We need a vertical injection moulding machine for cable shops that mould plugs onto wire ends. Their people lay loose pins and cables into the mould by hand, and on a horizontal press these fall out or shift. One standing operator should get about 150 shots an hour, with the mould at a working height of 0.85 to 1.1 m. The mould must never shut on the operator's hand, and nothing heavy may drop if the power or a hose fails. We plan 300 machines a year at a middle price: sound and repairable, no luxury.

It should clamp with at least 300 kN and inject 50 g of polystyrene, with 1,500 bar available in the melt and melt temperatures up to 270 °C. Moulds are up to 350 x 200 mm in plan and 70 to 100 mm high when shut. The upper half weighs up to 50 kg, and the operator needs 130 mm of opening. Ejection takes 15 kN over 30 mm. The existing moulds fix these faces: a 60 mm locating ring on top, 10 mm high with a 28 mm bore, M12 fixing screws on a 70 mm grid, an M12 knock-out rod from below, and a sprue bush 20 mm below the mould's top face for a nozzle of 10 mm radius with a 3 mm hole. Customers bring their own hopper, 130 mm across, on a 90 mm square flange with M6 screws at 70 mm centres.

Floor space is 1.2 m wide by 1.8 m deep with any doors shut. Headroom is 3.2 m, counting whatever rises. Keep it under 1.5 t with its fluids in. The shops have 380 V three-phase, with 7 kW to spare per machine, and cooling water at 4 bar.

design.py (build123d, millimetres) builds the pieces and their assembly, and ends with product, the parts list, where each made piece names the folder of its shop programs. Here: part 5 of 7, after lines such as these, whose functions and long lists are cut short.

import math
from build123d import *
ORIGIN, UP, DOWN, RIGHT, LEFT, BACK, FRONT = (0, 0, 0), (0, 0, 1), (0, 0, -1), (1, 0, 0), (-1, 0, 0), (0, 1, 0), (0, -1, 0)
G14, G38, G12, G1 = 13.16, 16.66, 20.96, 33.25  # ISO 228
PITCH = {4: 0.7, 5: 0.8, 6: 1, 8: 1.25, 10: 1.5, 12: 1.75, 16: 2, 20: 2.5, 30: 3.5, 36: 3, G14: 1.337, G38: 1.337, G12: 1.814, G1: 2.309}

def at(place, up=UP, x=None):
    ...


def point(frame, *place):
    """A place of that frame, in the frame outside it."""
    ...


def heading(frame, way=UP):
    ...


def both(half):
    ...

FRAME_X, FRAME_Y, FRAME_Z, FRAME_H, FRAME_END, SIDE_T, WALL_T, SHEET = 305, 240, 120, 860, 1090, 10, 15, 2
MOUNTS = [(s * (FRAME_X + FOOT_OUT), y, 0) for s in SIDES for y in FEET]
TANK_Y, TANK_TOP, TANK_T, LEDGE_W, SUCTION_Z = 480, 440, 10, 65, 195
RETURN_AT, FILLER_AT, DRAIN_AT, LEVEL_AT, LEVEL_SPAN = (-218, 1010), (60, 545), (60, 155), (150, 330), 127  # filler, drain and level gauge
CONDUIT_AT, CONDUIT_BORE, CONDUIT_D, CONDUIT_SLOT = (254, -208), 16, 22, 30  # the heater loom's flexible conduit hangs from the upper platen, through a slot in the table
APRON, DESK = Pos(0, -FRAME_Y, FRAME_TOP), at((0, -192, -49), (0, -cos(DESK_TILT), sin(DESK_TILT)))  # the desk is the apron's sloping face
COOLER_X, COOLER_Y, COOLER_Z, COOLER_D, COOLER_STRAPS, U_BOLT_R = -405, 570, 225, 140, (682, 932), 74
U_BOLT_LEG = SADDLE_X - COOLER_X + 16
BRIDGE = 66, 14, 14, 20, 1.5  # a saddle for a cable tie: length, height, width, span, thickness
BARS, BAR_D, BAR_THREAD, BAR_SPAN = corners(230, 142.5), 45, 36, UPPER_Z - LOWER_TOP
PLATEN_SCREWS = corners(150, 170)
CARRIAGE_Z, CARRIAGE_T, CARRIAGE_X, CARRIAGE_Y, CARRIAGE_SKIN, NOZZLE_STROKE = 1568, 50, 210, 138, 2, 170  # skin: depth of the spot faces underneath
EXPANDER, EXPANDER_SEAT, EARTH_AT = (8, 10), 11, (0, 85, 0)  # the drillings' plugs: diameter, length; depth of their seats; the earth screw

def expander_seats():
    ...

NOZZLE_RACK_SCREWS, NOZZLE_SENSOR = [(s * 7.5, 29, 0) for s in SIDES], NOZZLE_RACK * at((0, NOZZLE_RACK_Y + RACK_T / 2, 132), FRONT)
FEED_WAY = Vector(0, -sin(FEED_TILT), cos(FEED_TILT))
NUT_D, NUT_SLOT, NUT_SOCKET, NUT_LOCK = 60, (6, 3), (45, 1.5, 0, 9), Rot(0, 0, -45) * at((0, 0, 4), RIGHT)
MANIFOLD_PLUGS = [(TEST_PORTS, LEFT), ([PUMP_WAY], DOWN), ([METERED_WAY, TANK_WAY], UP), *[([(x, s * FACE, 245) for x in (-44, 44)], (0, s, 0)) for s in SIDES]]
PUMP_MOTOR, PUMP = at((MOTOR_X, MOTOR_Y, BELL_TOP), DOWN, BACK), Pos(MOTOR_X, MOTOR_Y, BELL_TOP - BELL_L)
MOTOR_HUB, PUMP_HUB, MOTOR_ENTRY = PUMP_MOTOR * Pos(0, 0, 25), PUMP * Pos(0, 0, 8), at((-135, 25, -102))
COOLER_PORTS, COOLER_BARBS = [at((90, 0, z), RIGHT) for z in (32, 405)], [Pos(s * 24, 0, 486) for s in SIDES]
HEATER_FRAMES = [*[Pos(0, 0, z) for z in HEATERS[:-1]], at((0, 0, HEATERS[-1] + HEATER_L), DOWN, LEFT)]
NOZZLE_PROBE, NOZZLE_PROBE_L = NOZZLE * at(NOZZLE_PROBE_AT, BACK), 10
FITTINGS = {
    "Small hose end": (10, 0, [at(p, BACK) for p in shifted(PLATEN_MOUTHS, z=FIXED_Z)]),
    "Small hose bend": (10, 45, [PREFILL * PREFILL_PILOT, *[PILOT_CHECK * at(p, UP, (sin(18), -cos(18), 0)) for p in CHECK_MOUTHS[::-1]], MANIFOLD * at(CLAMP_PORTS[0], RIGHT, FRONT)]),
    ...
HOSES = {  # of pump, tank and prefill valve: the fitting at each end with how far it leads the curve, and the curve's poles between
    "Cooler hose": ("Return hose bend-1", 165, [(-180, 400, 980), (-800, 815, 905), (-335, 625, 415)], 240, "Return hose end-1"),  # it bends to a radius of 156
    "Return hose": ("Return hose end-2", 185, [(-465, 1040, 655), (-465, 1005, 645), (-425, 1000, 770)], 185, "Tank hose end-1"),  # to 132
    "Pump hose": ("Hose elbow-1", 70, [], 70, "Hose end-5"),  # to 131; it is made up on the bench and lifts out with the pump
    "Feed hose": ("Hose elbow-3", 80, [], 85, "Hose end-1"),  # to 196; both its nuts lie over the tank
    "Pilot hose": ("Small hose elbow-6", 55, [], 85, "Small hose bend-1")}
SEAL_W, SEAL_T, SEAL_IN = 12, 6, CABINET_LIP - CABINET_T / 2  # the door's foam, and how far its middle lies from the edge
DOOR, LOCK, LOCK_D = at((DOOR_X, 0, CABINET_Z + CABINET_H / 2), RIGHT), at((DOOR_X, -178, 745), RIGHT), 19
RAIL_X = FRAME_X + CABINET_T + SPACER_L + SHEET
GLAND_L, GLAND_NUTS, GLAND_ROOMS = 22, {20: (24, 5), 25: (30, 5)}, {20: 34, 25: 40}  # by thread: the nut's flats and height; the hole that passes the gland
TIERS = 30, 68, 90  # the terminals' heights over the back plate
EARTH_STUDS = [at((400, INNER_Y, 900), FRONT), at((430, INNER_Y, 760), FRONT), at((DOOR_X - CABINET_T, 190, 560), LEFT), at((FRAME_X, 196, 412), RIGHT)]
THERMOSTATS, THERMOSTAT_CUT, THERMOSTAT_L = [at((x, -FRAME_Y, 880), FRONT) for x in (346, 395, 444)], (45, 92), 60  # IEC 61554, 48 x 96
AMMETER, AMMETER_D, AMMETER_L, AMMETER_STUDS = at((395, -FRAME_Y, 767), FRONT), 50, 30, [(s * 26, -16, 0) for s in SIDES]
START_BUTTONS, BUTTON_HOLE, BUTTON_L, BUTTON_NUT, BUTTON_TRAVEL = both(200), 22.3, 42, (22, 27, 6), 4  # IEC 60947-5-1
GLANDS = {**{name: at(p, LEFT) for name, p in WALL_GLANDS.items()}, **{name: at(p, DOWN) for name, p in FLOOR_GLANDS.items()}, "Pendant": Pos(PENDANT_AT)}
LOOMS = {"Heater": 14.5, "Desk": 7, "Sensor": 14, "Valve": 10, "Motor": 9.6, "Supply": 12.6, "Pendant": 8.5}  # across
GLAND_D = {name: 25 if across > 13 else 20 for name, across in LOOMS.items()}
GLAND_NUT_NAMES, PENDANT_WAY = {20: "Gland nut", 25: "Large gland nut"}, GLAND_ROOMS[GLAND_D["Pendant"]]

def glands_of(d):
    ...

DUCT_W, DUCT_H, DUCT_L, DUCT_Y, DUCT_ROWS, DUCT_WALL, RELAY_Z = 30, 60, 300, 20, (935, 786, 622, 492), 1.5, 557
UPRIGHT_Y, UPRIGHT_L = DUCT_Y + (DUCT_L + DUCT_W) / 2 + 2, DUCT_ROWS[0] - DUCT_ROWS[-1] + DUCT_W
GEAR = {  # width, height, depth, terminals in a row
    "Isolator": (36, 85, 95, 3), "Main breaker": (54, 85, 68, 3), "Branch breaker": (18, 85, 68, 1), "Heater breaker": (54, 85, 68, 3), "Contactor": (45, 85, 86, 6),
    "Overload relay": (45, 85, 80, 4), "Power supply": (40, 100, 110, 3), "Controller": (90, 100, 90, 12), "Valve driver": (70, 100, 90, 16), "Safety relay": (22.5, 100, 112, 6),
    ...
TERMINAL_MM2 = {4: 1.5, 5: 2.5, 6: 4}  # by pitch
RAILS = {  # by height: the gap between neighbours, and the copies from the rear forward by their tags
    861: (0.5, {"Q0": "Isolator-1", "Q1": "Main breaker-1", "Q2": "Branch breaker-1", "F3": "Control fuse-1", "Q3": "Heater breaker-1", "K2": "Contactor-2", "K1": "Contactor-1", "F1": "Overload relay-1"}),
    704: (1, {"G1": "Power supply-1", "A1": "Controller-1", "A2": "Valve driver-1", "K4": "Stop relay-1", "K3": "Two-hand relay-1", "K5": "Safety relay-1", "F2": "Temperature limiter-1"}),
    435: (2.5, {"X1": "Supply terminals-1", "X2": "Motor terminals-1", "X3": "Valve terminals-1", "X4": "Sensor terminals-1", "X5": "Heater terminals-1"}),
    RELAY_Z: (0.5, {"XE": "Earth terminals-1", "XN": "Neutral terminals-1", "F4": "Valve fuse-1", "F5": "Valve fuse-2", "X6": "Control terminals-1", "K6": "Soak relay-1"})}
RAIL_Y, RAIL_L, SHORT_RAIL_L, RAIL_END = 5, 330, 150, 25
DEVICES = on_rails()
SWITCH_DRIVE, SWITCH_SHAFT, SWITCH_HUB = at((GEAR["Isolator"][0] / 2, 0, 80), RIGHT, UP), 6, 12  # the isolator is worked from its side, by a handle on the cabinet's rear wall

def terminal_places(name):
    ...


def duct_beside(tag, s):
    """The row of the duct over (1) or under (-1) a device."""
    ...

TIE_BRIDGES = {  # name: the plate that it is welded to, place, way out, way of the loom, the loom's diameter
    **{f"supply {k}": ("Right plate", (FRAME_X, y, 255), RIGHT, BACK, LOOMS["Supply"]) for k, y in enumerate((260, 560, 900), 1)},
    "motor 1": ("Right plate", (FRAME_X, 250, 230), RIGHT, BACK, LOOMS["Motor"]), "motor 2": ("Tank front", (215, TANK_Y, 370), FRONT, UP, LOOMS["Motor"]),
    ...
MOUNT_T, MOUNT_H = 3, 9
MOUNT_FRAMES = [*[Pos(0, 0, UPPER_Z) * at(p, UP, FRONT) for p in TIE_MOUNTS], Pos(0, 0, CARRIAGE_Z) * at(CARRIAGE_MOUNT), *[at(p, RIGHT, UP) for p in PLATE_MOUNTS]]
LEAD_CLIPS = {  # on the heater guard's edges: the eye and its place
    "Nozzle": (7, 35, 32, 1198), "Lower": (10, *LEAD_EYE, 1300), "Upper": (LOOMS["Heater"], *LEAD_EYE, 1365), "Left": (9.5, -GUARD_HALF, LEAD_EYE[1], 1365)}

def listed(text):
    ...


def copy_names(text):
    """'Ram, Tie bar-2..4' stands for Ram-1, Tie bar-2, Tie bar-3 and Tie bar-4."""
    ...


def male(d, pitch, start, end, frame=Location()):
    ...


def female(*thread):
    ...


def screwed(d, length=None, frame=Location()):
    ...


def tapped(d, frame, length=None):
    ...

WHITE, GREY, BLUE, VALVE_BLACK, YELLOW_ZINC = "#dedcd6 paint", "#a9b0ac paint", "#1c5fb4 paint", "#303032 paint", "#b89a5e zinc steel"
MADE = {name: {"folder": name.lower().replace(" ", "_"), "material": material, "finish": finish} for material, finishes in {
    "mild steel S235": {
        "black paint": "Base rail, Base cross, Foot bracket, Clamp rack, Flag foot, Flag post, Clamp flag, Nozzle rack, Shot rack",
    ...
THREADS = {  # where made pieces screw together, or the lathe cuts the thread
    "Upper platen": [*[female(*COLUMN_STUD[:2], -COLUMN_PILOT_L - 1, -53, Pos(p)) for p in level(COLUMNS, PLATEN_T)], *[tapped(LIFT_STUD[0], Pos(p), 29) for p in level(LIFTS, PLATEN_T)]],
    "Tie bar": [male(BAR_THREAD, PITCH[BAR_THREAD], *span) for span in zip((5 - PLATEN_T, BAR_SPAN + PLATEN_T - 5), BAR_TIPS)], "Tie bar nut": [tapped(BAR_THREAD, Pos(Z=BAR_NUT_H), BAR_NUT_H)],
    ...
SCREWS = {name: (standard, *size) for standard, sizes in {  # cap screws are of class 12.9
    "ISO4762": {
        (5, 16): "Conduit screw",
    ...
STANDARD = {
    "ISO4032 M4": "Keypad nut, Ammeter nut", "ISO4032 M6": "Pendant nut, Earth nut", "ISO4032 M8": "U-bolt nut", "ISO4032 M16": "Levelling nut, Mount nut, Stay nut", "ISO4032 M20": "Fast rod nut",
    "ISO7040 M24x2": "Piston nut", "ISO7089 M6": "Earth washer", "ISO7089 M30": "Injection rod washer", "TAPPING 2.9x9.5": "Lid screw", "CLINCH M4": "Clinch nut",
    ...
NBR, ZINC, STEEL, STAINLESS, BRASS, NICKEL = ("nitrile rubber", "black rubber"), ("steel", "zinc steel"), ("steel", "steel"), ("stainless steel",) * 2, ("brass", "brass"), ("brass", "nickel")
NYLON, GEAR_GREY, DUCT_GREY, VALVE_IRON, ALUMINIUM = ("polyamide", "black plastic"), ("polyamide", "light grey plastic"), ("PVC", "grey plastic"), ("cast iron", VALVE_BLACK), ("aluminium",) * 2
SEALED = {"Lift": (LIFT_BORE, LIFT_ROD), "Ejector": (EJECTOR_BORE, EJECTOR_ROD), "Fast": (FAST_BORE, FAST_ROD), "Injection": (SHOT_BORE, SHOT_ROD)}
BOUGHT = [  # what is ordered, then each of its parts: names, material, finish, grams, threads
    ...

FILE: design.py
    ("suction strainer G1, 125 micron, 50 L/min", ("Strainer", "steel", "stainless steel", 300, screwed(G1))),
    ("screw-in return filter G1, 25 micron, 60 L/min, with bypass at 1.7 bar", ("Return filter", "glass fibre on steel mesh", "#d8cfa8 paint", 380, screwed(G1))),
    ("pop-up clogging indicator G1/4, 2 bar", ("Filter indicator", *BRASS, 45, screwed(G14))),
    ("filler breather G1, 40 micron", ("Filler", "steel", "chrome", 220, screwed(G1, TANK_T))),
    ("oil level gauge with thermometer, centres 127, M10", ("Level gauge", *ALUMINIUM, 190, *[screwed(10, TANK_T, Pos(Y=y)) for y in both(LEVEL_SPAN / 2)])),
    ("shell and tube oil cooler 60 L/min, oil G1, water G1/2",
     ("Oil cooler", "steel", VALVE_BLACK, 19000, *[tapped(G1, mouth) for mouth in COOLER_PORTS], *[tapped(G12, mouth, 14) for mouth in COOLER_BARBS]), ("Cooler plate", *ALUMINIUM, 8)),
    ("U-bolt M8 for pipe 140", ("U-bolt", "steel", YELLOW_ZINC, 139, *[screwed(8, 30, at((U_BOLT_LEG, 0, z), RIGHT)) for z in both(U_BOLT_R)])),
    # Cabinet and pendant
    (f"self-adhesive foam strip {SEAL_W} x {SEAL_T}", ("Door seal", "EPDM foam", "black rubber", 8)),
    (f"self-adhesive foam strip {SEAL_W} x {SEAL_T}, short", ("Door end seal", "EPDM foam", "black rubber", 6)),
    ("lift-off flag hinge 60, one leaf to screw on, one to weld on", ("Hinge", "steel", BLUE, 40), ("Hinge leaf", "steel", BLUE, 20)),
    ("cabinet handle lock with key, quarter turn", ("Door lock", "zinc alloy", "chrome", 100, male(LOCK_D, 1, 0, -12)), ("Lock nut", *ZINC, 7, female(LOCK_D, 1, 0, 4)),
     ("Lock handle", "zinc alloy", "chrome", 85), ("Lock cam", *ZINC, 26)),
    ("weld-on earth stud M6 with collar", ("Earth stud", "mild steel", "copper", 4, male(6, 1, 4, 13))),
    *[(f"cable gland M{d} x 1.5, closed to {LOOMS[name]}", (f"{name} cable gland", *NYLON, 12, male(d, 1.5, 0, -8))) for name, d in GLAND_D.items()],
    *[(f"gland lock nut M{d} x 1.5", (name, *NYLON, 2, female(d, 1.5, 0, GLAND_NUTS[d][1]))) for d, name in GLAND_NUT_NAMES.items()],
    ("screw-on cable tie mount, M4", ("Tie mount", *NYLON, 3)),
    (f"one-hole conduit clip {CONDUIT_D} with spacer foot", ("Conduit clip", "zinc alloy", "black paint", 32)),
    ("open-ended ear clamp 40, band 12 x 0.8, with cable eye", ("Loom clip", *STAINLESS, 14)),
    *[(f"spring edge clip for sheet 1, with cable eye {eye}", (f"{name} lead clip", *STAINLESS, 6)) for name, (eye, *_) in LEAD_CLIPS.items()],
    (f"top hat rail EN 60715 35 x 7.5 x {RAIL_L}", ("DIN rail", *ZINC, 115)),
    (f"top hat rail EN 60715 35 x 7.5 x {SHORT_RAIL_L}", ("Short DIN rail", *ZINC, 52)),
    *[(f"slotted wiring duct {DUCT_W} x {DUCT_H}, {name.lower()} length", (f"{name} duct", *DUCT_GREY, 70)) for name in ("Top", "Upper", "Lower", "Bottom", "Upright")],
    *[(f"wiring duct lid {DUCT_W} x {length}", (name, *DUCT_GREY, length // 15)) for name, length in (("Duct lid", DUCT_L), ("Upright duct lid", UPRIGHT_L))],
    ("switch disconnector 3-pole 25 A 400 V, side operated", ("Isolator", *GEAR_GREY, 250), ("Isolator cam", *ZINC, 35, female(4, PITCH[4], 3.5, 7.5, at((0, 0, SWITCH_HUB / 2), RIGHT)))),
    ("main switch front plate 48 x 48, yellow, for hole 22", ("Switch plate", "polyamide", "#e8c21a plastic", 16, male(BUTTON_NUT[0], 1.5, 0, -12))),
    ("main switch handle, red, for a padlock, with square shaft 6", ("Switch handle", "polyamide on steel", "#d8323c plastic", 42)),
    ("circuit breaker 3-pole C16 400 V", ("Main breaker", *GEAR_GREY, 350)),
    ("circuit breaker 1-pole C6 230 V", ("Branch breaker", *GEAR_GREY, 115)),
    ("circuit breaker 3-pole C6 400 V", ("Heater breaker", *GEAR_GREY, 345)),
    ("contactor 3-pole 12 A with 1 NO and 1 NC mirror contact, coil 24 V dc", ("Contactor", *GEAR_GREY, 480)),
    ("thermal overload relay 7 to 10 A", ("Overload relay", *GEAR_GREY, 200)),
    ("slim rail power supply 230 V to 24 V 10 A 240 W", ("Power supply", *GEAR_GREY, 600)),
    ("fuse terminal with a fuse 5 x 20 of 3.15 A", ("Control fuse", *GEAR_GREY, 20)),
    ("fuse terminal with a fuse 5 x 20 of 5 A", ("Valve fuse", *GEAR_GREY, 20)),
    ("PLC module 24 V 12 in 4 out, two RS-485 ports", ("Controller", *GEAR_GREY, 340)),
    ("PLC output module 24 V on RS-485, 12 x 2 A and two proportional, a supply for each group, short-circuit proof", ("Valve driver", *GEAR_GREY, 260)),
    ("emergency stop safety relay 24 V, PL e, for two buttons of 2 NC, monitored manual reset, feedback loop, 3 NO contacts of 6 A, signal output", ("Stop relay", *GEAR_GREY, 190)),
    ("two-hand safety relay 24 V, ISO 13851 type IIIC: both buttons within 0.5 s, both let go before the next start; 3 NO contacts of 6 A, signal output", ("Two-hand relay", *GEAR_GREY, 190)),
    ("safety relay 24 V, PL e, for a sensor's two monitored outputs, with start input, 3 NO contacts of 6 A, signal output", ("Safety relay", *GEAR_GREY, 190)),
    ("on-delay timer relay 24 V on its rail socket, 4 contacts of 3 A, set to 15 min", ("Soak relay", *GEAR_GREY, 110)),
    ("thermal cut-out for three type J probes, set to 400 C, reset by hand, 24 V, relay contact", ("Temperature limiter", *GEAR_GREY, 250)),
    *[(f"rail terminal strip for the {name.split()[0].lower()} lines, {size[3]} ways of {TERMINAL_MM2[round(size[0] / size[3])]} mm2, commons bridged", (name, *GEAR_GREY, 8 * size[3]))
      for name, size in GEAR.items() if "terminals" in name],
    ("solid state relay 25 A 230 V, input 24 V", ("Heater relay", *NYLON, 100)),
    ("temperature controller 48 x 96, type J, 230 V, with a contact that closes within 20 C of the set value", ("Thermostat", "ABS", "#7d8088 plastic", 220), ("Thermostat setter", "ABS", "black plastic", 2), ("Thermostat clamp", "ABS", "black plastic", 9)),
    ("panel ammeter 64 x 56, 15 A", ("Ammeter", "ABS", "black plastic", 85, *[screwed(4, 10, Pos(p)) for p in AMMETER_STUDS]), ("Ammeter dial", "ABS", "white plastic", 15)),
    ("moulding machine operator panel 24 V, its reset key on two terminals of its own", ("Keypad", "ABS", "#2f7a60 plastic", 900),
     *[(names, "polycarbonate", "#1d2426 plastic", grams) for names, grams in (("Pressure display, Timer display", 0.4), ("Text display", 1), ("Stop plate", 4))]),
    *[(order, (f"{name} button", *NYLON, 35, male(BUTTON_NUT[0], 1.5, 0, -16)), (f"{name} cap", "polyamide", colour, 15)) for order, name, colour in (
        ("push button 22 mm, 30 mm green head, 1 NO + 1 NC, 24 V", "Start", "#0f7a55 plastic"), ("emergency stop button 22 mm, 40 mm head, one-piece, 2 NC, 24 V", "Stop", "#d8323c plastic"))],
    ("panel nut M22 x 1.5", ("Button nut", *NYLON, 2, female(BUTTON_NUT[0], 1.5, 0, BUTTON_NUT[2])))]


def piece_list():
    pieces = {name: {**piece, **({"threads": THREADS[name]} if name in THREADS else {})} for name, piece in MADE.items()}
    pieces |= {name: {"bought": f"{standard} M{d}x{length}"} for name, (standard, d, length) in SCREWS.items()}
    pieces |= {name: {"bought": standard} for standard, names in STANDARD.items() for name in listed(names)}
    pieces |= {name: {"bought": "ISO4032 M30", "finish": "blackened steel"} for name in ("Injection rod nut", "Injection rod nut")}
    pieces["Filter cover screw"]["finish"] = WHITE
    for order, *parts in BOUGHT:
        for names, material, finish, grams, *threads in parts:
            pieces |= {name: {"bought": order, "material": material, "finish": finish, "grams": grams, **({"threads": threads} if threads else {})} for name in listed(names)}
    for name in ("Loom clip", "Preload spring", *[f"{name} guide band" for name in SEALED]):
        pieces[name]["flexible"] = True
    return pieces


BODIES = {
    "frame": "Base rail",
    "clamp": "Upper platen, Name plate, Tie bar-1..4, Tie bar nut-1..8, Nut lock screw-1..8, Lower plate, Ram, Ram screw-1..4, Fast rod-1..2, Fast piston seal-1..2, Fast guide band-1..2, "
             "Fast rod nut-1..2, Tie mount-1..2, Tie mount screw-1..2, Clamp rack, Rack screw-1..2, Clamp sensor-1..2, Shut sensor, Sensor nut-1..3, Column-1..4, Lift rod-1..2, "
             "Lift piston seal-1..2, Lift guide band-1..2, Nozzle rack, Rack screw-3..4, Nozzle sensor, Sensor nut-4, Locking washer-1..4, "
             "Conduit clip-1..2, Conduit screw-1..2, Loom clip-1..2",
    "carriage": "Carriage, Carriage bush-1..8, Expander plug-1..5, Lift barrel-1..2, Lift gland-1..2, Lift rod seal-1..2, Lift wiper-1..2, Lift O-ring-1..2, Lift gland O-ring-1..2, Lift screw-1..4, "
                "Banjo-1..4, Lift pipe-1..2, Pilot check, Pilot check O-ring-1..2, Pilot check screw-1..4, Throat barb-1..2, Screw sleeve, Barrel, Barrel screw-1..4, End cap, Nozzle, "
                "Band heater-1..4, Nozzle heater, Heater screw-1..4, Probe-1..2, Nozzle probe, Heater guard, Guard screw-1..4, Nozzle lead clip, Lower lead clip, Upper lead clip, Left lead clip, Tie mount-3, Tie mount screw-3, "
                "Chute foot, Chute socket, Chute collar, Chute tube, Hopper seat, Thumb screw, Shot rack, Rack screw-5..6, Shot sensor-1..2, Sensor nut-5..6, Injection rod-1..2, "
                "Injection rod washer-1..2, Injection rod nut-1..2, Cylinder head, Head bush, Injection rod seal, Injection wiper, Injection rod washer-3..4, Injection rod nut-3..4, Injection tube, Tube O-ring-1..2, "
                "Injection cap, Stay-1..4, Stay nut-1..4, Eye bolt, Small hose bend-2..3, Hose end-2, Hose elbow-2, Band heater sleeve-1..4, Nozzle heater sleeve, Earth washer-5, Earth screw, Locking washer-5..6",
    "slide": "Slide, Slide bush-1..2, Bearing outer ring, Upper bearing outer ring, Thrust housing washer, Preload spring, Bearing cap, Bearing cap screw-1..6, Spindle seal, Spindle nipple, "
             "Screw motor, Screw motor screw-1..2, Hose end-3..4, Shot flag, Shot flag screw-1..2, Cage post-1..4, Thrust plate, Post screw-1..4, Piston rod, Rod lock screw, Injection piston, Injection piston seal, "
             "Injection guide band-1..2, Piston O-ring, Piston nut, Locking washer-7..8",
    "screw": "Screw, Screw tip, Seat ring, Key, Collar half-1..2, Screw nut, Spindle lock screw, Spindle, Bearing inner ring, Upper bearing inner ring, Thrust shaft washer, Screw motor shaft, "
             "Thrust balls",
    "check ring": "Check ring",
    "ejector": "Ejector piston, Ejector piston seal, Ejector guide band",
    "rotor": "Pump motor shaft, Motor hub, Coupling spider, Pump hub, Hub screw-1..2, Pump shaft",
    "flow knob": "Flow knob",
    "door": "Cabinet door, Rating plate, Door seal-1..2, Door end seal-1..2, Earth stud-3, Earth washer-3, Earth nut-3, Hinge leaf-1..2, Door lock, Lock nut",
    "lock": "Lock handle, Lock cam",
    "main switch": "Switch handle, Isolator cam, Switch shaft screw",
    "left start": "Start cap-1", "right start": "Start cap-2", "desk stop": "Stop cap-1", "pendant stop": "Stop cap-2"}


def joined(how, *pairs):
    """Each copy of a pair's first list to each of its second."""
    return [[a, b, how] for firsts, seconds in pairs for a in copy_names(firsts) for b in copy_names(seconds)]


def paired(how, *pairs):
    return [[a, b, how] for firsts, seconds in pairs for a, b in zip(copy_names(firsts), copy_names(seconds), strict=True)]


JOINS = [
    *joined("weld", ("Base cross-1..3", "Base rail-1..2"), ("Foot bracket-1..3, Left plate", "Base rail-1"), ("Foot bracket-4..6, Right plate", "Base rail-2"),
            ("Front wall, Rear wall, Tank floor, Tank front, Tank rear, Tank top", "Left plate, Right plate"), ("Tank front, Tank rear", "Tank floor, Tank top"),
            ("Base cross-1, Platen pad-1..2, Lifting block-1..2", "Front wall"), ("Base cross-2, Platen pad-3..4", "Rear wall"), ("Baffle", "Tank floor"), ("Filter ring, Rear post-1..2", "Tank top"),
            ("Dip pipe", "Filter cover"), ("Pump socket", "Motor plate"), ("Suction stub", "Tank front"), ("Suction flange", "Suction pipe"),
            ("Ledge-1, Cooler bracket", "Left plate"), ("Ledge-2, Earth stud-4", "Right plate"), ("Deck rail-1..2", "Rear wall, Deck cross"), ("Foot shelf", "Front panel"),
            ("Flag foot, Clamp flag", "Flag post"), ("Chute foot, Chute collar", "Chute socket"), ("Hopper seat", "Chute tube"), ("Cabinet floor, Cabinet roof, Earth stud-1..2", "Cabinet shell"),
            ("Hinge leaf-1..2, Earth stud-3", "Cabinet door"), ("Roof plate", "Cabinet roof, Cabinet shell"), ("Pendant foot, Pendant seat", "Pendant post"), ("Pendant case", "Pendant seat"),
            *[(f"Tie bridge-{k}", bridge[0]) for k, bridge in enumerate(TIE_BRIDGES.values(), 1)]),
    *paired("weld", ("Deck rail-1..2", "Rear post-1..2")),
    *joined("press", ("Tie bar bush-1..4, Wiper-1..4", "Fixed platen"), ("Carriage bush-1..8, Expander plug-1..5", "Carriage"), ("Expander plug-6..7", "Manifold"), ("Slide bush-1..2", "Slide"),
            ("Head bush, Injection wiper", "Cylinder head"), ("Spindle seal", "Bearing cap"), ("Nozzle heater", "Nozzle"), ("Bearing inner ring, Upper bearing inner ring, Thrust shaft washer", "Spindle"),
            ("Clinch nut-1..4", "Cabinet shell"), ("Suction pipe, Suction stub", "Suction sleeve")),  # the plugs are spread in their seats, and the nuts clinched
    *paired("press", ("Ram wiper, Fast wiper-1..2, Ejector wiper, Lift wiper-1..2", "Clamp gland, Fast gland-1..2, Ejector gland, Lift gland-1..2"), ("Rail cap-1..4", "Base rail-1..2, Base rail-1..2")),
    # hoses are crimped in their ferrules; the pipes are gripped by cutting rings
    *joined("crimp", ("Link banjo-1..2", "Link pipe-1"), ("Link coupling-1..2", "Rod link pipe"), ("Banjo-1..2", "Lift pipe-1"), ("Banjo-3..4", "Lift pipe-2"),
            *[(f"{hose[0]}, {hose[-1]}", name) for name, hose in HOSES.items()]),
    *paired("crimp", *[(ends, "Long riser-1..2, Middle riser-1..2, Short riser-1..2") for ends in ("Riser coupling-1..6", "Small riser end-1..2, Riser end-1..4")]),
    *joined("glue", ("Name plate", "Upper platen"), ("Door seal-1..2, Door end seal-1..2, Rating plate", "Cabinet door"), ("Legend plate-1..3", "Apron"), ("Legend plate-4..6", "Cabinet shell")),
    *joined("glue", ("Ammeter dial", "Ammeter"), ("Gauge dial", "Pressure gauge"), ("Cooler plate", "Oil cooler"), ("Pressure display, Timer display, Text display", "Keypad")),  # they come fixed in their units
    *joined("clamp", ("Band heater-1..4", "Barrel"), ("Loom clip-1..2", "Column-2"), ("Nozzle lead clip, Lower lead clip, Upper lead clip, Left lead clip", "Heater guard"),
            ("Hose clamp-1..2", "Suction sleeve")),
    *joined("snap", *[(", ".join(row.values()), rail) for rail, (_, row) in zip(copy_names("DIN rail-1..3, Short DIN rail"), RAILS.values())]),
    *paired("snap", ("Duct lid-1..4, Upright duct lid", "Top duct, Upper duct, Lower duct, Bottom duct, Upright duct"))]


# ---- Order of assembly. Commas part the steps; copies with + between them go in together

def put(text, way, travel):
    return [{"put": copy_names(step), "from": tuple(way), "travel": travel} for step in listed(text)]


def singly(text, way, travel):
    return put(", ".join(copy_names(text)), way, travel)


def led(text, *path):
    return [{"put": copy_names(step), "path": path} for step in listed(text)]


def formed(text, how):
    return [{"put": copy_names(step), "in_place": how} for step in listed(text)]


def aside(name, first, *steps):
    return [{"group": name, "steps": sum(steps, [{"put": copy_names(first)}])}]


def screwed_in(text, travel):
    """Hose fittings, each along its port."""
    return [step for copy in copy_names(text) for step in put(copy, heading(FITTINGS[copy[:-2]][2][int(copy[-1]) - 1]), travel)]


def piston_set(name, piston, k=1):
    return aside(f"{name.lower()} piston {k}", f"{piston}-{k}", formed(f"{name} piston seal-{k}", "opened"), formed(f"{name} guide band-{k}", "wound"))


def gland_set(name, k=1, out=DOWN):
    return aside(f"{name.lower()} gland {k}", f"{name} gland-{k}", formed(f"{name} rod seal-{k}", "opened"), put(f"{name} wiper-{k}", out, 15))


def frame_steps():
    return sum([
        [{"put": copy_names("Base rail-1..2")}], put("Base cross-1..3, Foot bracket-1..6, Left plate, Right plate, Front wall, Rear wall, Platen pad-1..4, Ledge-1..2", UP, 100),
        aside("tank top", "Tank top", put("Filter ring", DOWN, 10)), put("Tank floor, Tank front, Tank rear, Baffle, @tank top, Rear post-1..2, Deck rail-1..2, Deck cross", UP, 350),
        put("Suction stub, Lifting block-1..2", FRONT, 15),
        put("Cooler bracket", LEFT, 70), *[put(f"Tie bridge-{k}", bridge[2], 10) for k, bridge in enumerate(TIE_BRIDGES.values(), 1)], put("Earth stud-4", RIGHT, 10),
        *[aside(f"foot {k}", f"Mount-{k}", put(f"Levelling nut-{k}", UP, 70)) + put(f"@foot {k}", DOWN, 60) for k in range(1, len(MOUNTS) + 1)],
        put("Mount nut-1..6, Filler", UP, 50), put("Wall grommet, Rail cap-1..2", FRONT, 25),
        aside("filter", "Filter cover", put("Dip pipe, Return filter", DOWN, 20)), put("Filter gasket", UP, 20), led("@filter", (0, 0, 290), (-200, -200, 0)), put("Filter cover screw-1..3", UP, 20),
        put("Rail cap-3..4, Level gauge, Drain plug washer, Drain plug, Cleanout gasket, Cleanout cover, Sealing washer-1..8, Cleanout screw-1..8", BACK, 25)], [])


def clamp_steps():
    nut_ways = [((0, 0, -55), (-x / 2, 0, 0), (0, 1.2 * y, 0)) for x, y, _ in BARS]
    return sum([
        piston_set("Ejector", "Ejector piston"), gland_set("Ejector", out=UP), aside("clamp gland", "Clamp gland", put("Ram wiper", DOWN, 12)),
        aside("clamp barrel", "Clamp barrel", put("Ram", UP, 450)), aside("flag post", "Flag foot", put("Flag post", UP, 10), put("Clamp flag", FRONT, 10)),
        *[piston_set("Fast", "Fast rod", k) + gland_set("Fast", k) for k in (1, 2)], aside("link pipe", "Link pipe", put("Link banjo-1..2", UP, 20)),
        aside("platen", "Fixed platen", put("Wiper-1..4, Ejector O-ring-2, @ejector gland 1, Ejector screw-1..6", UP, 35),
              put("@ejector piston 1, Ejector O-ring-1, Ejector cap, Ejector screw-7..12, Clamp O-ring, @clamp barrel", DOWN, 100),
              singly("Clamp barrel screw-1..9", DOWN, 300),
              put("Ram seal, @clamp gland, Clamp gland screw-1..8, Fast barrel O-ring-1..2, Fast barrel-1..2", DOWN, 210), singly("Fast barrel screw-1..8", DOWN, 100),
              put("Fast barrel O-ring-3..4, @fast piston 1, @fast piston 2, @fast gland 1, @fast gland 2", DOWN, 320), put("Fast gland screw-1..8", DOWN, 30),
              put("Port plug washer-2..3, Port plug-2..3", FRONT, 15), put("Port plug washer-1, Port plug-1, Left counterbalance valve, Counterbalance valve, Link coupling-1..2", BACK, 15),
              screwed_in("Small hose elbow, Small hose elbow-6..7", 13), put("@link pipe", FRONT, 60),
              put("Tie bar bush-1..4, Bush screw-1..8", DOWN, 95), put("Bush nipple-1 + Bush nipple-3", RIGHT, 10), put("Bush nipple-2 + Bush nipple-4", LEFT, 10),
              put("Lower plate, Ram screw-1..4, Fast rod nut-1..2", DOWN, 130)),
        put("@platen", UP, 700), put("Prefill O-ring, Prefill valve, Prefill screw-1..4", FRONT, 120), screwed_in("Small hose bend", 13), put("Rod link pipe", BACK, 200),
        aside("suction pipe", "Suction pipe", put("Suction flange", UP, 10)), put("Suction sleeve, Hose clamp-2, Hose clamp-1", FRONT, 100), put("Suction O-ring", DOWN, 10),
        led("@suction pipe", (0, -120, 0), (0, 0, 15), (0, -580, 0)), put("Suction screw-1..4", DOWN, 40),
        *[led(f"Platen screw-{k}", (0, 0, -170), (0, math.copysign(120, y), 0)) for k, (_, y, _) in enumerate(PLATEN_SCREWS, 1)],
        put("Tie bar-1..4", UP, 700),
        *[led(f"Tie bar nut-{k}", *way) + led(f"Nut lock screw-{k}", (0, 15, 0), *way) for k, way in enumerate(nut_ways, 1)],
        put("Table, Table screw-1..4, Upper platen", UP, 310), put("Tie bar nut-5..8", UP, 100), put("Nut lock screw-5..8", BACK, 12), put("Name plate", FRONT, 15),
        put("Conduit clip-1..2, Conduit screw-1..2", FRONT, 20),
        put("Tie mount-1..2, Tie mount screw-1..2", UP, 15), put("Clamp rack, Locking washer-1..2, Rack screw-1..2", LEFT, 20), put("Clamp sensor-1..2, Shut sensor", FRONT, 20),
        put("Sensor nut-1..3", BACK, 15),
        put("Nozzle rack, Locking washer-3..4, Rack screw-3..4", UP, 20), put("Nozzle sensor", heading(NOZZLE_SENSOR, DOWN), 20), put("Sensor nut-4", heading(NOZZLE_SENSOR), 15),
        led("@flag post", (0, 0, 2), (-90, 0, 0)), put("Flag foot screw-1..2", UP, 20), put("Column-1..4", UP, 55)], [])


def injection_steps():
    return sum([
        *[piston_set("Lift", "Lift rod", k) + gland_set("Lift", k) + aside(f"lift {k}", f"Lift barrel-{k}", put(f"@lift piston {k}, Lift gland O-ring-{k}, @lift gland {k}", DOWN, 230))
          + put(f"@lift {k}", UP, 30) + aside(f"lift pipe {k}", f"Lift pipe-{k}", put(f"Banjo-{2 * k - 1}", UP, 20), put(f"Banjo-{2 * k}", DOWN, 20)) for k in (1, 2)],
        aside("chute foot", "Chute foot", put("Chute socket, Chute collar", FEED_WAY, 40)), aside("barrel", "Barrel", put("End cap", DOWN, 30)),
        aside("carriage", "Carriage", *[put(f"Expander plug-{k}", heading(seat, DOWN), 20) for k, seat in enumerate(expander_seats(), 1)],
              put("Carriage bush-1..4", DOWN, 45), put("Carriage bush-5..8, Tie mount-3, Tie mount screw-3", UP, 45), put("@barrel", UP, 530),
              put("Pilot check O-ring-1..2, Pilot check, Pilot check screw-1..4, Throat barb-1..2", BACK, 45), put("Screw sleeve, @chute foot", UP, 115), put("Barrel screw-1..4", UP, 45),
              *[put(f"Band heater-{k} + Band heater sleeve-{k}", DOWN, 400) for k in (4, 3, 2, 1)], put("Nozzle, Nozzle heater + Nozzle heater sleeve", DOWN, 60),
              *[put(f"Heater screw-{k}", heading(frame, LEFT), 25) for k, frame in enumerate(HEATER_FRAMES, 1)],
              put("Probe-1..2", BACK, 20), put("Nozzle probe", heading(NOZZLE_PROBE), 20), put("Heater guard", FRONT, 150), put("Guard screw-1..2", LEFT, 12), put("Guard screw-3..4", RIGHT, 12),
              put("Nozzle lead clip, Lower lead clip, Upper lead clip, Left lead clip", BACK, 30),
              put("Injection rod-1..2, Shot rack, Locking washer-5..6, Rack screw-5..6", UP, 90), put("Injection rod washer-1..2, Injection rod nut-1..2", DOWN, 40),
              put("Shot sensor-1..2", BACK, 20), put("Sensor nut-5..6", FRONT, 15)),
        put("Lift O-ring-1..2", UP, 10), put("@carriage", UP, 750), put("Lift screw-1..4", UP, 60), put("@lift pipe 1", LEFT, 20), put("@lift pipe 2", RIGHT, 20),
        aside("screw", "Screw", put("Seat ring, Check ring, Screw tip", DOWN, 50), put("Key, Collar half-1", RIGHT, 30), put("Collar half-2", LEFT, 30)),
        aside("spindle", "Spindle", put("Thrust shaft washer + Thrust balls + Thrust housing washer, Upper bearing inner ring + Upper bearing outer ring", UP, 60),
              put("Bearing inner ring + Bearing outer ring", DOWN, 50)),
        aside("bearing cap", "Bearing cap", put("Spindle seal, Preload spring", UP, 30)),
        aside("slide", "Slide", put("Slide bush-1..2", UP, 60), put("Spindle nipple", BACK, 12), put("@spindle, @bearing cap, Bearing cap screw-1..6, @screw", DOWN, 100), put("Screw nut", DOWN, 640),
              put("Spindle lock screw", heading(NUT_LOCK), 12),
              put("Screw motor + Screw motor shaft, Screw motor screw-1..2, Cage post-1..4, Thrust plate", UP, 60), put("Post screw-1..4, Piston rod", UP, 230), put("Rod lock screw", BACK, 50),
              put("Shot flag, Locking washer-7..8, Shot flag screw-1..2", RIGHT, 20)),
        put("@slide", UP, 1150),
        aside("head", "Cylinder head", formed("Injection rod seal, Tube O-ring-1", "opened"), put("Injection wiper", DOWN, 10), put("Head bush", UP, 45)), put("@head", UP, 160),
        aside("piston", "Injection piston", formed("Injection piston seal", "opened"), formed("Injection guide band-1..2", "wound")), formed("Piston O-ring", "opened"),
        put("Injection rod washer-3..4, Injection rod nut-3..4, @piston, Piston nut, Stay-1..4", UP, 70), put("Injection tube", UP, 270),
        aside("cap", "Injection cap", formed("Tube O-ring-2", "opened")), put("@cap, Stay nut-1..4, Eye bolt", UP, 75),
        aside("chute", "Chute tube", put("Hopper seat", UP, 10)), put("@chute", FEED_WAY, 70), put("Thumb screw", RIGHT, 12), formed("Loom clip-1..2", "wound")], [])


def valve_set(k, way):
    return put(f"Valve O-ring-{4 * k - 3}..{4 * k}, Solenoid valve-{k} + Solenoid valve lid-{k} + Solenoid valve plug-{k}", way, 55)


def oil_steps():
    return sum([
        aside("manifold", "Manifold", *[put(f"Plug washer-{k}, Manifold plug-{k}", out, 15) for k, out in enumerate([out for places, out in MANIFOLD_PLUGS for _ in places], 1)],
              put("Expander plug-6", FRONT, 15), put("Expander plug-7", BACK, 15),
              put("Relief valve O-ring-1..2, Sense O-ring, Relief valve, Relief valve screw-1..4", LEFT, 160), valve_set(1, LEFT), valve_set(2, LEFT), put("Solenoid valve screw-1..8", LEFT, 95),
              put("Clamp valve O-ring-1..4, Clamp valve, Clamp valve screw-1..4, Flow valve O-ring-1..2, Flow valve + Flow knob, Flow valve screw-1..4", BACK, 120),
              put("Riser coupling-1..6", UP, 20), put("Filter indicator", RIGHT, 15), screwed_in("Small hose elbow-2..5, Small hose bend-4", 13), screwed_in("Hose end, Return hose bend", 25)),
        led("@manifold", (0, 0, 90), (-400, 0, 0)), *[led(copy, (0, 0, -100), (270, 0, 0), (0, 220, 0), (0, 0, 150)) for copy in copy_names("Manifold screw-1..4")],
        aside("pump", "Pump + Pump shaft", put("Pump hub, Coupling spider", UP, 40), put("Hub screw-2", RIGHT, 30), put("Strainer", FRONT, 20), screwed_in("Hose elbow", 25)),
        aside("motor", "Pump motor + Pump motor cowl + Pump motor shaft", put("Motor hub", DOWN, 40), put("Hub screw-1", BACK, 30)),
        aside("pump unit", "Motor plate", put("Pump socket, Bell housing, @motor", UP, 130), singly("Pump motor screw-1..4", UP, 42), put("@pump", DOWN, 70), put("Pump screw-1..2", DOWN, 28),
              screwed_in("Hose end-5, Hose elbow-3", 25), formed("Pump hose", "threaded")),
        put("Motor gasket", UP, 20), led("@pump unit", (0, 0, 80), (0, -13, 0), (0, 0, 220), (0, -30, 0), (0, 0, 500)), singly("Motor plate screw-1..6", UP, 40),
        put("Pressure gauge + Gauge dial, Valve O-ring-21..28, Press check, Back pressure valve", RIGHT, 20), *[valve_set(k, RIGHT) for k in (5, 4, 3)],
        put("Solenoid valve screw-9..12, Stack screw-1..8", RIGHT, 135),
        put("Oil cooler + Cooler plate, U-bolt-1..2", LEFT, 170), led("U-bolt nut-1 + U-bolt nut-3", (14, 0, 0), (0, 0, -30)), led("U-bolt nut-2 + U-bolt nut-4", (14, 0, 0), (0, 0, 40)), put("Cooler barb-1..2", BACK, 15), put("Water distributor, Distributor screw-1..2", LEFT, 45),
        put("Plug washer-12, Distributor plug-1", FRONT, 15), put("Plug washer-13, Distributor plug-2", BACK, 15),
        put("Inlet barb", UP, 15), put("Outlet barb-1..2, Drain barb", DOWN, 15),
        screwed_in("Small hose end-1..3", 130), put("Rear deck, Deck hatch, Table screw-5..14, Blanking screw-1..4, Grommet-1..8", UP, 30), put("Long riser-1..2, Middle riser-1..2, Short riser-1..2", UP, 290),
        put("Riser block", UP, 100), put("Riser strap-1, Riser screw-1..2", FRONT, 25), put("Riser strap-2, Riser screw-3..4", BACK, 25),
        screwed_in("Return hose end-1..2, Tank hose end", 80), screwed_in("Small riser end-1..2, Riser end-1..4, Hose end-2..4, Hose elbow-2", 25),
        screwed_in("Small hose bend-2..3", 13), formed("Cooler hose, Return hose, Feed hose, Pilot hose", "threaded")], [])  # the hoses come with their ends crimped on, and go on by swivel nuts

def electric_steps():
    desk, glands = heading(DESK), [(name, f"{nut}-{k}") for d, nut in GLAND_NUT_NAMES.items() for k, name in enumerate(glands_of(d), 1)]
    return sum([
        aside("door", "Cabinet door", put("Hinge leaf-1..2", BACK, 10), put("Door lock + Lock handle", RIGHT, 30),
              put("Earth stud-3, Lock nut, Lock cam, Door seal-1..2, Door end seal-1..2, Earth washer-3, Earth nut-3", LEFT, 30)),
        aside("roof", "Cabinet roof", put("Roof plate", DOWN, 25)),
        aside("cabinet", "Cabinet floor", put("Cabinet shell, @roof", UP, 25), put("Clinch nut-1..4, Earth stud-1..2", FRONT, 30),
              *[put(f"{name} cable gland", heading(GLANDS[name]), 12) + put(nut, heading(GLANDS[name], DOWN), 25) for name, nut in glands]),
        aside("back plate", "Back plate", put("DIN rail-1..3, Short DIN rail, Top duct, Upper duct, Lower duct, Bottom duct, Upright duct, Rail screw-1..18, Tie mount-4..5, Tie mount screw-4..5", RIGHT, 70),
              put(", ".join(copy + " + Isolator cam" * (tag == "Q0") for tag, (copy, _) in DEVICES.items()) + ", Relay screw-1..6", RIGHT, 70)),
        put("@cabinet, Plate spacer-1..4", RIGHT, 40), put("@back plate", RIGHT, 180), put("Cabinet screw-1..4", RIGHT, 70),
        put("Switch plate", BACK, 20), led("Button nut-5", (0, -42, 0), (120, 0, 0)), put("Switch handle", BACK, 80), put("Switch shaft screw", RIGHT, 10),
        put("Ammeter + Ammeter dial", FRONT, 90), *[put(f"Thermostat-{k} + Thermostat setter-{k}", FRONT, 90) for k in (1, 2, 3)],
        *[led(copy, (0, 62, 0), (170, 0, 0)) for copy in copy_names("Thermostat clamp-1..3, Ammeter nut-1..2")],
        aside("pendant", "Pendant foot", put("Pendant post, Pendant seat, Pendant case", UP, 10),
              put("Keypad + Pressure display + Timer display + Text display + Stop plate, Keypad screw-1..4, Stop button-2 + Stop cap-2", FRONT, 50), put("Keypad nut-1..4, Button nut-4", BACK, 90)),
        put("@pendant, Pendant screw-1..4", UP, 30), *[led(copy, (0, 0, -10), (10, 0, 0), (0, 0, -20), (110, 0, 0)) for copy in copy_names("Pendant nut-1..4")],
        aside("apron", "Apron", put("Start button-1 + Start cap-1, Start button-2 + Start cap-2, Stop button-1 + Stop cap-1", desk, 50), put("Button nut-1..3", -Vector(desk), 50)),
        put("@apron", FRONT, 240), put("Apron screw-1..4", FRONT, 15), put("Pendant lid", BACK, 30), put("Lid screw-1..2", LEFT, 12), put("Lid screw-3..4", RIGHT, 12),
        put("Earth washer-5, Earth screw", DOWN, 20), put("Earth washer-1..2, Earth nut-1..2", FRONT, 15), put("Earth washer-4, Earth nut-4, Duct lid-1..4", RIGHT, 110),
        led("Upright duct lid", (8, 0, 0), (0, 0, -100), (100, 0, 0)), led("@door", (0, 16, 0), (60, 0, 0)), put("Hinge-1..2", DOWN, 30), put("Hinge screw-1..4", BACK, 12),
        aside("front panel", "Front panel", put("Foot shelf", FRONT, 10)), put("@front panel, Panel screw-1..6", FRONT, 15), put("Side panel, Panel screw-7..12", LEFT, 15),
        put("Legend plate-1..6", FRONT, 10), put("Rating plate", RIGHT, 10)], [])


# ---- Wiring
# Mains: 380 V three-phase with N and PE, 14 A, from the hall to X1, isolator Q0 and main breaker Q1.
#   Earth and neutral spread from XE and XN, 24 V and 0 V from X6; each earth wire has a clamp of its own.
# Pump motor, 8.5 A: contactor K1, overload relay F1, X2, harness Motor. A pulse from controller A1 starts K1, which holds itself through contacts of K4 and F1.
# Heaters, 230 V, one zone a phase (nozzle 0.4 A, lower two bands 4.8 A, upper two 4.8 A through ammeter P1): contactor K2, breaker Q3, relays V1 to V3, X5, harness Heaters.
#   The pendant's heater key works K2 through A1. One element of each probe goes to its thermostat T1 to T3, the other to cut-out F2, which drops K2.
#   Soak relay K6 picks up once K2 has been on and all three zones hot for 15 minutes; the four coils that turn and push the screw are fed through it.
#   Each band has its earth core, and a wire of its own earths carriage and barrel.
# Controls: breaker Q2 feeds the thermostats and supply G1, 24 V 10 A, whose second minus terminal is earthed.
#   Logic, relays and sensors take 2.2 A behind fuse F3, three solenoids at once 3.9 A behind F4, the two proportional coils 2.6 A behind F5.
#   K3, K4 and K5 have their supply on the upper terminals 1 and 2, and three contacts on the lower 1-2, 3-4 and 5-6. K1 and K2 have the coil on 4, the NO on 5 and the NC on 6.
#   Either stop button opens stop relay K4, which cuts both valve supplies and K1's coil. Only the pendant's reset key closes it again, and only if K1 has dropped (harnesses Desk and Pendant).
#   The two start buttons work two-hand relay K3, through which the closing and the ejecting solenoid are fed.
#   The flow valve, which shuts without current, is fed through K3 or the clamp valve's spool switch: a spool that sticks at closing gets no oil once a hand leaves its button.
#   The solenoids that press, lower the nozzle and inject are fed through safety relay K5. It picks up only while K3 is on and both channels of the shut sensor report a gap under 6, and drops as the mould opens.
#   The other five sensors reach A1 through X4 (harness Sensors). A1 commands driver A2 (harness Bus), which feeds twelve solenoids of 1.3 A, the relief valve and the flow valve
#   through X3 (harness Valves).
# A terminal is written as its device's tag, + for the upper or - for the lower row, and its number; the looms from outside end in tiers of their own. E1 to E4 are the earth studs.
FERRULE_L, LUG_L, LUG_T, STUD_COLLAR, EARTH_WASHER = 5, 11, 1, 4, (12, 6.4, 1.6)
EARTH_SEATS = [*[frame * Pos(0, 0, STUD_COLLAR) for frame in EARTH_STUDS], Pos(0, 0, CARRIAGE_Z) * at(EARTH_AT, DOWN)]
SOLENOIDS = {"nozzle": ("LIFT", "LOWER"), "screw": ("CHARGE", "REVERSE"), "injection": ("INJECT", "SUCK"), "ejector": ("EJECT", "RETRACT"), "press": ("PRESS", "RELEASE"),
             "relief": ("RELIEF+", "RELIEF-"), "flow": ("FLOW+", "FLOW-"), "clamp": ("OPEN", "CLOSE")}
COILS, SIGNALS, ZONES = [net for pair in SOLENOIDS.values() for net in pair], ("OPENED", "CLOSED", "SLOW", "HOLD", "FULL", "TOUCH"), (1, 2, 3)
GUARDED = {  # the contacts that a coil is fed through, in turn
    "CLOSE": ["K3-1 K3-2"], "EJECT": ["K3-3 K3-4"], "FLOW+": ["K3-5 K3-6"], "PRESS": ["K5-1 K5-2"], "LOWER": ["K5-3 K5-4"], "INJECT": ["K5-5 K5-6", "K6+1 K6-1"],
    "SUCK": ["K6+2 K6-2"], "CHARGE": ["K6+3 K6-3"], "REVERSE": ["K6+4 K6-4"]}
SPOOL_WAY = GEAR["Valve terminals"][3]


def fanned(net, strip, first, *branches):
    """One wire to each clamp of a bridged strip, from that way on."""
    wires = [(size, amps, pin) for size, amps, pins in branches for pin in pins.split()]
    return [(net, size, amps, f"{strip}{'+-'[k % 2]}{first + k // 2} {pin}") for k, (size, amps, pin) in enumerate(wires)]


def coil_wires(k, net):
    pins = " ".join([f"A2-{k}", *GUARDED.get(net, []), f"X3+{k}"]).split()
    nets = [*[f"{net} CALL {n}" for n in range(1, len(pins) // 2)], net]
    return [(name, "0.5 mm2 blue", 1.3, f"{a} {b}") for name, a, b in zip(nets, pins[::2], pins[1::2])]


PANEL_NETS = [  # net, wire, amps, the terminals in turn; where two wires meet on a device's screw terminal, they share a twin ferrule
    *fanned("PE", "XE", 1, ("2.5 mm2 green-yellow", 0, "E1+1"), ("4 mm2 green-yellow", 0, "X1+5"), ("1.5 mm2 green-yellow", 0, "G1-3"), ("4 mm2 green-yellow", 0, "E4+1"),
            ("1.5 mm2 green-yellow", 0, "G1+3"), ("2.5 mm2 green-yellow", 0, "X2+4 X5+11")),
    *fanned("N", "XN", 1, ("1 mm2 light blue", 1.2, "G1-2"), ("4 mm2 light blue", 4.8, "X1+4"), ("1 mm2 light blue", 0.1, "T1+2"), ("2.5 mm2 light blue", 4.8, "X5+6")),
    ("N", "1 mm2 light blue", 0.1, "T1+2 T2+2 T3+2"),
    *[net for k, phase in enumerate("UVW", 1) for net in (
        (f"L{k}", "4 mm2 black", 14, f"X1+{k} Q0+{k}"), (f"1L{k}", "4 mm2 black", 14, f"Q0-{k} Q1-{k}"), (f"2L{k}", "4 mm2 black", 14, f"Q1+{k} {'Q2+1' * (k == 1)} K2+{k} K1+{k}"),
        (f"{phase}1", "2.5 mm2 black", 8.5, f"K1-{k} F1-{k}"), (phase, "2.5 mm2 black", 8.5, f"F1+{k} X2+{k}"),
        (f"3L{k}", "2.5 mm2 black", 4.8, f"K2-{k} Q3-{k}"), (f"4L{k}", "1.5 mm2 black", 4.8, f"Q3+{k} V{k}+1"),
        (f"HEAT{k}+", "0.5 mm2 blue", 0.1, f"T{k}+3 V{k}-1"), (f"HEAT{k}-", "0.5 mm2 blue", 0.1, f"T{k}+4 V{k}-2"))],
    ("H1", "1.5 mm2 black", 0.4, "V1+2 X5+1"), ("H2", "1.5 mm2 black", 4.8, "V2+2 X5+2"), ("A3", "1.5 mm2 black", 4.8, "V3+2 P1+1"), ("H3", "1.5 mm2 black", 4.8, "P1+2 X5+4"),
    ("5L1", "1 mm2 red", 1.2, "G1-1 Q2-1 T1+1 T2+1 T3+1"),
    *fanned("24V MAIN", "X6", 1, ("2.5 mm2 blue", 8.7, "G1+1"), ("1.5 mm2 blue", 3.9, "F4-1 F3+1 F5-1")),
    *fanned("24V", "X6", 3, ("0.5 mm2 blue", 2.2, "F3-1"), ("0.5 mm2 blue", 0.7, "X4+7 A1-6"), ("0.5 mm2 blue", 0.1, "K3+1 K4+1 K5+1 F2-3 K2-5")),
    *fanned("0V", "X6", 7, ("2.5 mm2 white", 8.7, "G1+2"), ("1.5 mm2 white", 3.9, "X3+17"), ("1 mm2 white", 2.6, "A2+8"), ("0.5 mm2 white", 0.7, "X4+13 A1-7"),
            ("0.5 mm2 white", 0.1, "K6-5 K3+2 K4+2 K5+2 F2-4 K1-4 K2-4")),
    *[wire for fuse, k, way, amps in (("F4", 1, 7, 3.9), ("F5", 3, 9, 2.6))
      for wire in ((f"24V {fuse}", "1 mm2 blue", amps, f"{fuse}+1 K4-{k}"), (f"SAFE {fuse}", "1 mm2 blue", amps, f"K4-{k + 1} A2+{way}"))],
    *[(net, "0.5 mm2 blue", 0.1, pins) for net, pins in {
        "PUMP RUN": "A1-8 K1+5", "PUMP START": "A1-9 K1-5 K4-5", "PUMP SAFE": "K4-6 F1-4", "K1": "F1+4 K1+4", "FEEDBACK 1": "K4+3 K1+6", "FEEDBACK 2": "K1-6 K4+4", "READY": "K4+5 A1+3",
        "HEATING": "A1-10 F2-1", "K2": "F2-2 K2+4", "HEATING ON": "A1+11 K2+5 T1+5", "HOT 1": "T1+6 T2+5", "HOT 2": "T2+6 T3+5", "HOT": "T3+6 A1+12 K6+5",
        "START": "K3+3 A1+4 K5+5", "SHUT 1": "X4+2 K5+3", "SHUT 2": "X4+19 K5+4", "CLOSED": "K5+6 A1+6",
        **{net: f"X4+{k} A1+{k + 4}" for k, net in enumerate(SIGNALS, 1) if net != "CLOSED"}}.items()],
    *[wire for k, net in enumerate(COILS, 1) for wire in coil_wires(k, net)], ("FLOW+ CALL 1", "0.5 mm2 blue", 1.3, f"A2-{COILS.index('FLOW+') + 1} X3+{SPOOL_WAY}")]
DUCT_X, DUCT_FORKS, INSTRUMENT_Y = RAIL_X + TIERS[0] / 2, (120, 20, -80), -148
DRIVE_HOSES = {  # the fitting on manifold or riser, the free length, the places that it passes, the fitting on the drive
    "Closing": ("Small hose bend-4", 735, [(55, 485, 575), (80, 325, 690), (115, 170, 780)], "Small hose elbow-1"),
    "Opening": ("Small hose elbow-2", 595, [(0, 445, 535), (75, 350, 605), (145, 240, 700)], "Small hose elbow-7"),
    "Press": ("Small hose elbow-3", 540, [(-200, 530, 720), (-150, 475, 830), (-90, 380, 895)], "Small hose end-1"),
    "Eject": ("Small hose elbow-4", 450, [(-110, 520, 780), (-65, 450, 855), (-25, 355, 895)], "Small hose end-2"),
    "Retract": ("Small hose elbow-5", 465, [(-80, 520, 785), (-50, 450, 870), (-15, 360, 930)], "Small hose end-3"),
    "Nozzle lift": ("Small riser end-1", 775, [(20, 605, 1800), (80, 500, 1850), (45, 370, 1780)], "Small hose bend-3"),
    "Nozzle lower": ("Small riser end-2", 870, [(20, 690, 1810), (100, 560, 1870), (80, 400, 1790)], "Small hose bend-2"),
    "Screw charge": ("Riser end-1", 1050, [(140, 610, 1830), (200, 530, 2000), (80, 330, 2030)], "Hose end-3"),
    "Screw return": ("Riser end-2", 1160, [(140, 700, 1850), (190, 610, 2040), (50, 370, 2060)], "Hose end-4"),
    "Inject": ("Riser end-3", 1300, [(160, 430, 1780), (265, 290, 1890), (260, 200, 2020), (175, 140, 2190)], "Hose elbow-2"),
    "Suck back": ("Riser end-4", 1300, [(200, 705, 1810), (295, 650, 2000), (250, 520, 2150), (110, 330, 2230)], "Hose end-2")}


def end(copy, by, frame, **words):
    return {"on": copy, "by": by, "at": point(frame, *ORIGIN), "out": heading(frame), "row": heading(frame, RIGHT), **words}


def row_end(tag, s, tier=0):
    copy, frame = DEVICES[tag]
    mouth = frame * at((0, s * GEAR[copy[:-2]][1] / 2, TIERS[tier]), (0, s, 0))
    return end(copy, "ferrule", mouth, pins={str(k): point(mouth, x, 0, 0) for k, x in enumerate(terminal_places(copy[:-2]), 1)})


def thermostat_end(k, y):
    return end(f"Thermostat-{k}", "ferrule", THERMOSTATS[k - 1] * at((0, y, -THERMOSTAT_L), DOWN), pitch=7)


def earth_end(k, out, on=None):
    seat = EARTH_SEATS[k - 1]
    return {"on": on or f"Earth stud-{k}", "by": "ring M6", "at": point(seat, *ORIGIN), "out": out, "row": heading(seat)}


def fork(place, along):
    return {"at": place, "along": along}


def gland_hold(name):
    return {"by": f"{name} cable gland-1", "at": point(GLANDS[name], 0, 0, GLAND_L - 8), "along": heading(GLANDS[name])}


def bridge_ties(loom):
    return {name: {"tie": f"Tie bridge-{k}", "at": point(at(place, out, along), 0, 0, BRIDGE[1] + d / 2), "along": along}
            for k, (name, (_, place, out, along, d)) in enumerate(TIE_BRIDGES.items(), 1) if name.startswith(loom)}


def mount_tie(k, d):
    frame = MOUNT_FRAMES[k - 1]
    return {"tie": f"Tie mount-{k}", "at": point(frame, 10, 0, MOUNT_H + d / 2), "along": heading(frame, RIGHT)}


def covered(cover, *runs):
    return [{"via": run, "cover": cover} for run in runs]


def panel_harness():
    wires = [[net, *[f"{pin[:3]}.{pin[3:]}" for pin in pair], size, amps] for net, size, amps, pins in PANEL_NETS for pair in zip(pins.split(), pins.split()[1:])]
    rows = {name: (name[:2], 1 if name[2] == "+" else -1) for wire in wires for name in (wire[1][:3], wire[2][:3]) if name[:2] in DEVICES}
    ends = {**{name: row_end(*row) for name, row in rows.items()}, **{f"T{k}+": thermostat_end(k, 25) for k in ZONES}, "E1+": earth_end(1, UP), "E4+": earth_end(4, UP),
            "P1+": end("Ammeter-1", "ferrule", AMMETER * at((0, -12, -AMMETER_L), DOWN), pitch=20)}
    holds = {**{f"row {row} at {y}": fork((DUCT_X, y, z), FRONT) for row, z in enumerate(DUCT_ROWS) for y in DUCT_FORKS},
             **{f"row {row}": fork((DUCT_X, UPRIGHT_Y, z), UP) for row, z in enumerate(DUCT_ROWS)},
             **{f"zone {k}": fork((ends[f"T{k}+"]["at"][0], INSTRUMENT_Y, ends[f"T{k}+"]["at"][2]), RIGHT) for k in ZONES}}

    def dressed(first, *places, **words):
        """Bent by hand along the places; each corner takes 2 from the length."""
        *places, last = places
        way = [holds[first]["at"], *places, {**holds, **ends}[last]["at"]]
        length = sum(math.dist(*leg) for leg in zip(way, way[1:])) - 2 * len(places) - (0 if last in holds else LUG_L if last[0] == "E" else FERRULE_L)
        return {"via": [first, round(length + 0.2, 1), *places, last], "dressed": True, **words}

    runs = [dressed(f"row {row}", f"row {row + 1}", **{"in": "Upright duct-1"}) for row in range(len(DUCT_ROWS) - 1)]
    for row, duct in enumerate(("Top", "Upper", "Lower", "Bottom")):
        forks = [f"row {row} at {y}" for y in DUCT_FORKS]
        runs += [dressed(f"row {row}", forks[0]), *[dressed(*pair, **{"in": f"{duct} duct-1"}) for pair in zip(forks, forks[1:])]]
    for name, (tag, s) in rows.items():
        row, (x, y, _) = duct_beside(tag, s), ends[name]["at"]
        nearest = min((other for other in DUCT_FORKS if abs(other - y) > 22), key=lambda other: abs(other - y))
        runs.append(dressed(f"row {row} at {nearest}", (x, y, DUCT_ROWS[row]), name))
    (x1, y1, _), (x4, y4, _), (x, _, z), front = ends["E1+"]["at"], ends["E4+"]["at"], ends["P1+"]["at"], DUCT_FORKS[-1]
    runs += [dressed("row 0", (DUCT_X, UPRIGHT_Y, 964), (x1, y1, 964), "E1+"), dressed("row 3", (DUCT_X, UPRIGHT_Y, 470), (x4, y4, 440), "E4+"),
             dressed(f"row 0 at {front}", (DUCT_X - 6, INSTRUMENT_Y, DUCT_ROWS[0]), (DUCT_X - 6, INSTRUMENT_Y, holds["zone 1"]["at"][2]), "zone 1"),
             dressed("zone 1", "zone 2", cover="ties"), dressed("zone 2", "zone 3", cover="ties"), *[dressed(f"zone {k}", f"T{k}+") for k in ZONES],
             dressed(f"row 2 at {front}", (DUCT_X, INSTRUMENT_Y, DUCT_ROWS[2]), (x, -185, DUCT_ROWS[2]), (x, -185, z), "P1+", cover="ties")]
    return {"name": "Panel", "after": "Ammeter nut-2", "ends": ends, "holds": holds, "runs": runs, "wires": wires}


def bus_harness():
    return {"name": "Bus", "after": "Upright duct lid-1", "ends": {tag: row_end(tag, -1, 1) for tag in ("A1", "A2")}, "runs": [["A1", 140, "A2"]],
            "cables": [{"kind": "2x0.25 screened twisted pair cable", "d": 4.2, "from": "A1", "to": "A2", "cores": [["BUS A", "6", "8", "white", 0.1], ["BUS B", "7", "9", "brown", 0.1]]}]}


def supply_harness():
    cores = ("L1", "brown", 14), ("L2", "black", 14), ("L3", "grey", 14), ("N", "blue", 4.8), ("PE", "green-yellow", 0)
    return {"name": "Supply", "after": "Ammeter nut-2", "ends": {"X1": row_end("X1", -1), "hall": {"by": "open", "at": (FRAME_X + 20, FRAME_END, 240), "out": FRONT}},
            "holds": {"gland": gland_hold("Supply"), **bridge_ties("supply")},
            "runs": [["X1", 81, "gland", 143, "supply 1", 302, "supply 2", 342, "supply 3", 194, "hall"]],
            "cables": [{"kind": "5x4 rubber cable", "d": LOOMS["Supply"], "from": "X1", "to": "hall", "cores": [[net, str(k), str(k), *core] for k, (net, *core) in enumerate(cores, 1)]}]}


def motor_harness():
    cores = ("U", "brown", 8.5), ("V", "black", 8.5), ("W", "grey", 8.5), ("PE", "green-yellow", 0)
    return {"name": "Motor", "after": "Ammeter nut-2", "ends": {"X2": row_end("X2", -1), "motor": end("Pump motor-1", "lead", PUMP_MOTOR * MOTOR_ENTRY)},
            "holds": {"gland": gland_hold("Motor"), **bridge_ties("motor")},
            "runs": [["X2", 81, "gland", 190, "motor 1", 330, (280, 400, 250), "motor 2", 270, (210, 490, 465), "motor 3", 240, "motor"]],
            "cables": [{"kind": "4x2.5 cable", "d": LOOMS["Motor"], "from": "X2", "to": "motor", "cores": [[net, str(k), str(k), *core] for k, (net, *core) in enumerate(cores, 1)]}]}
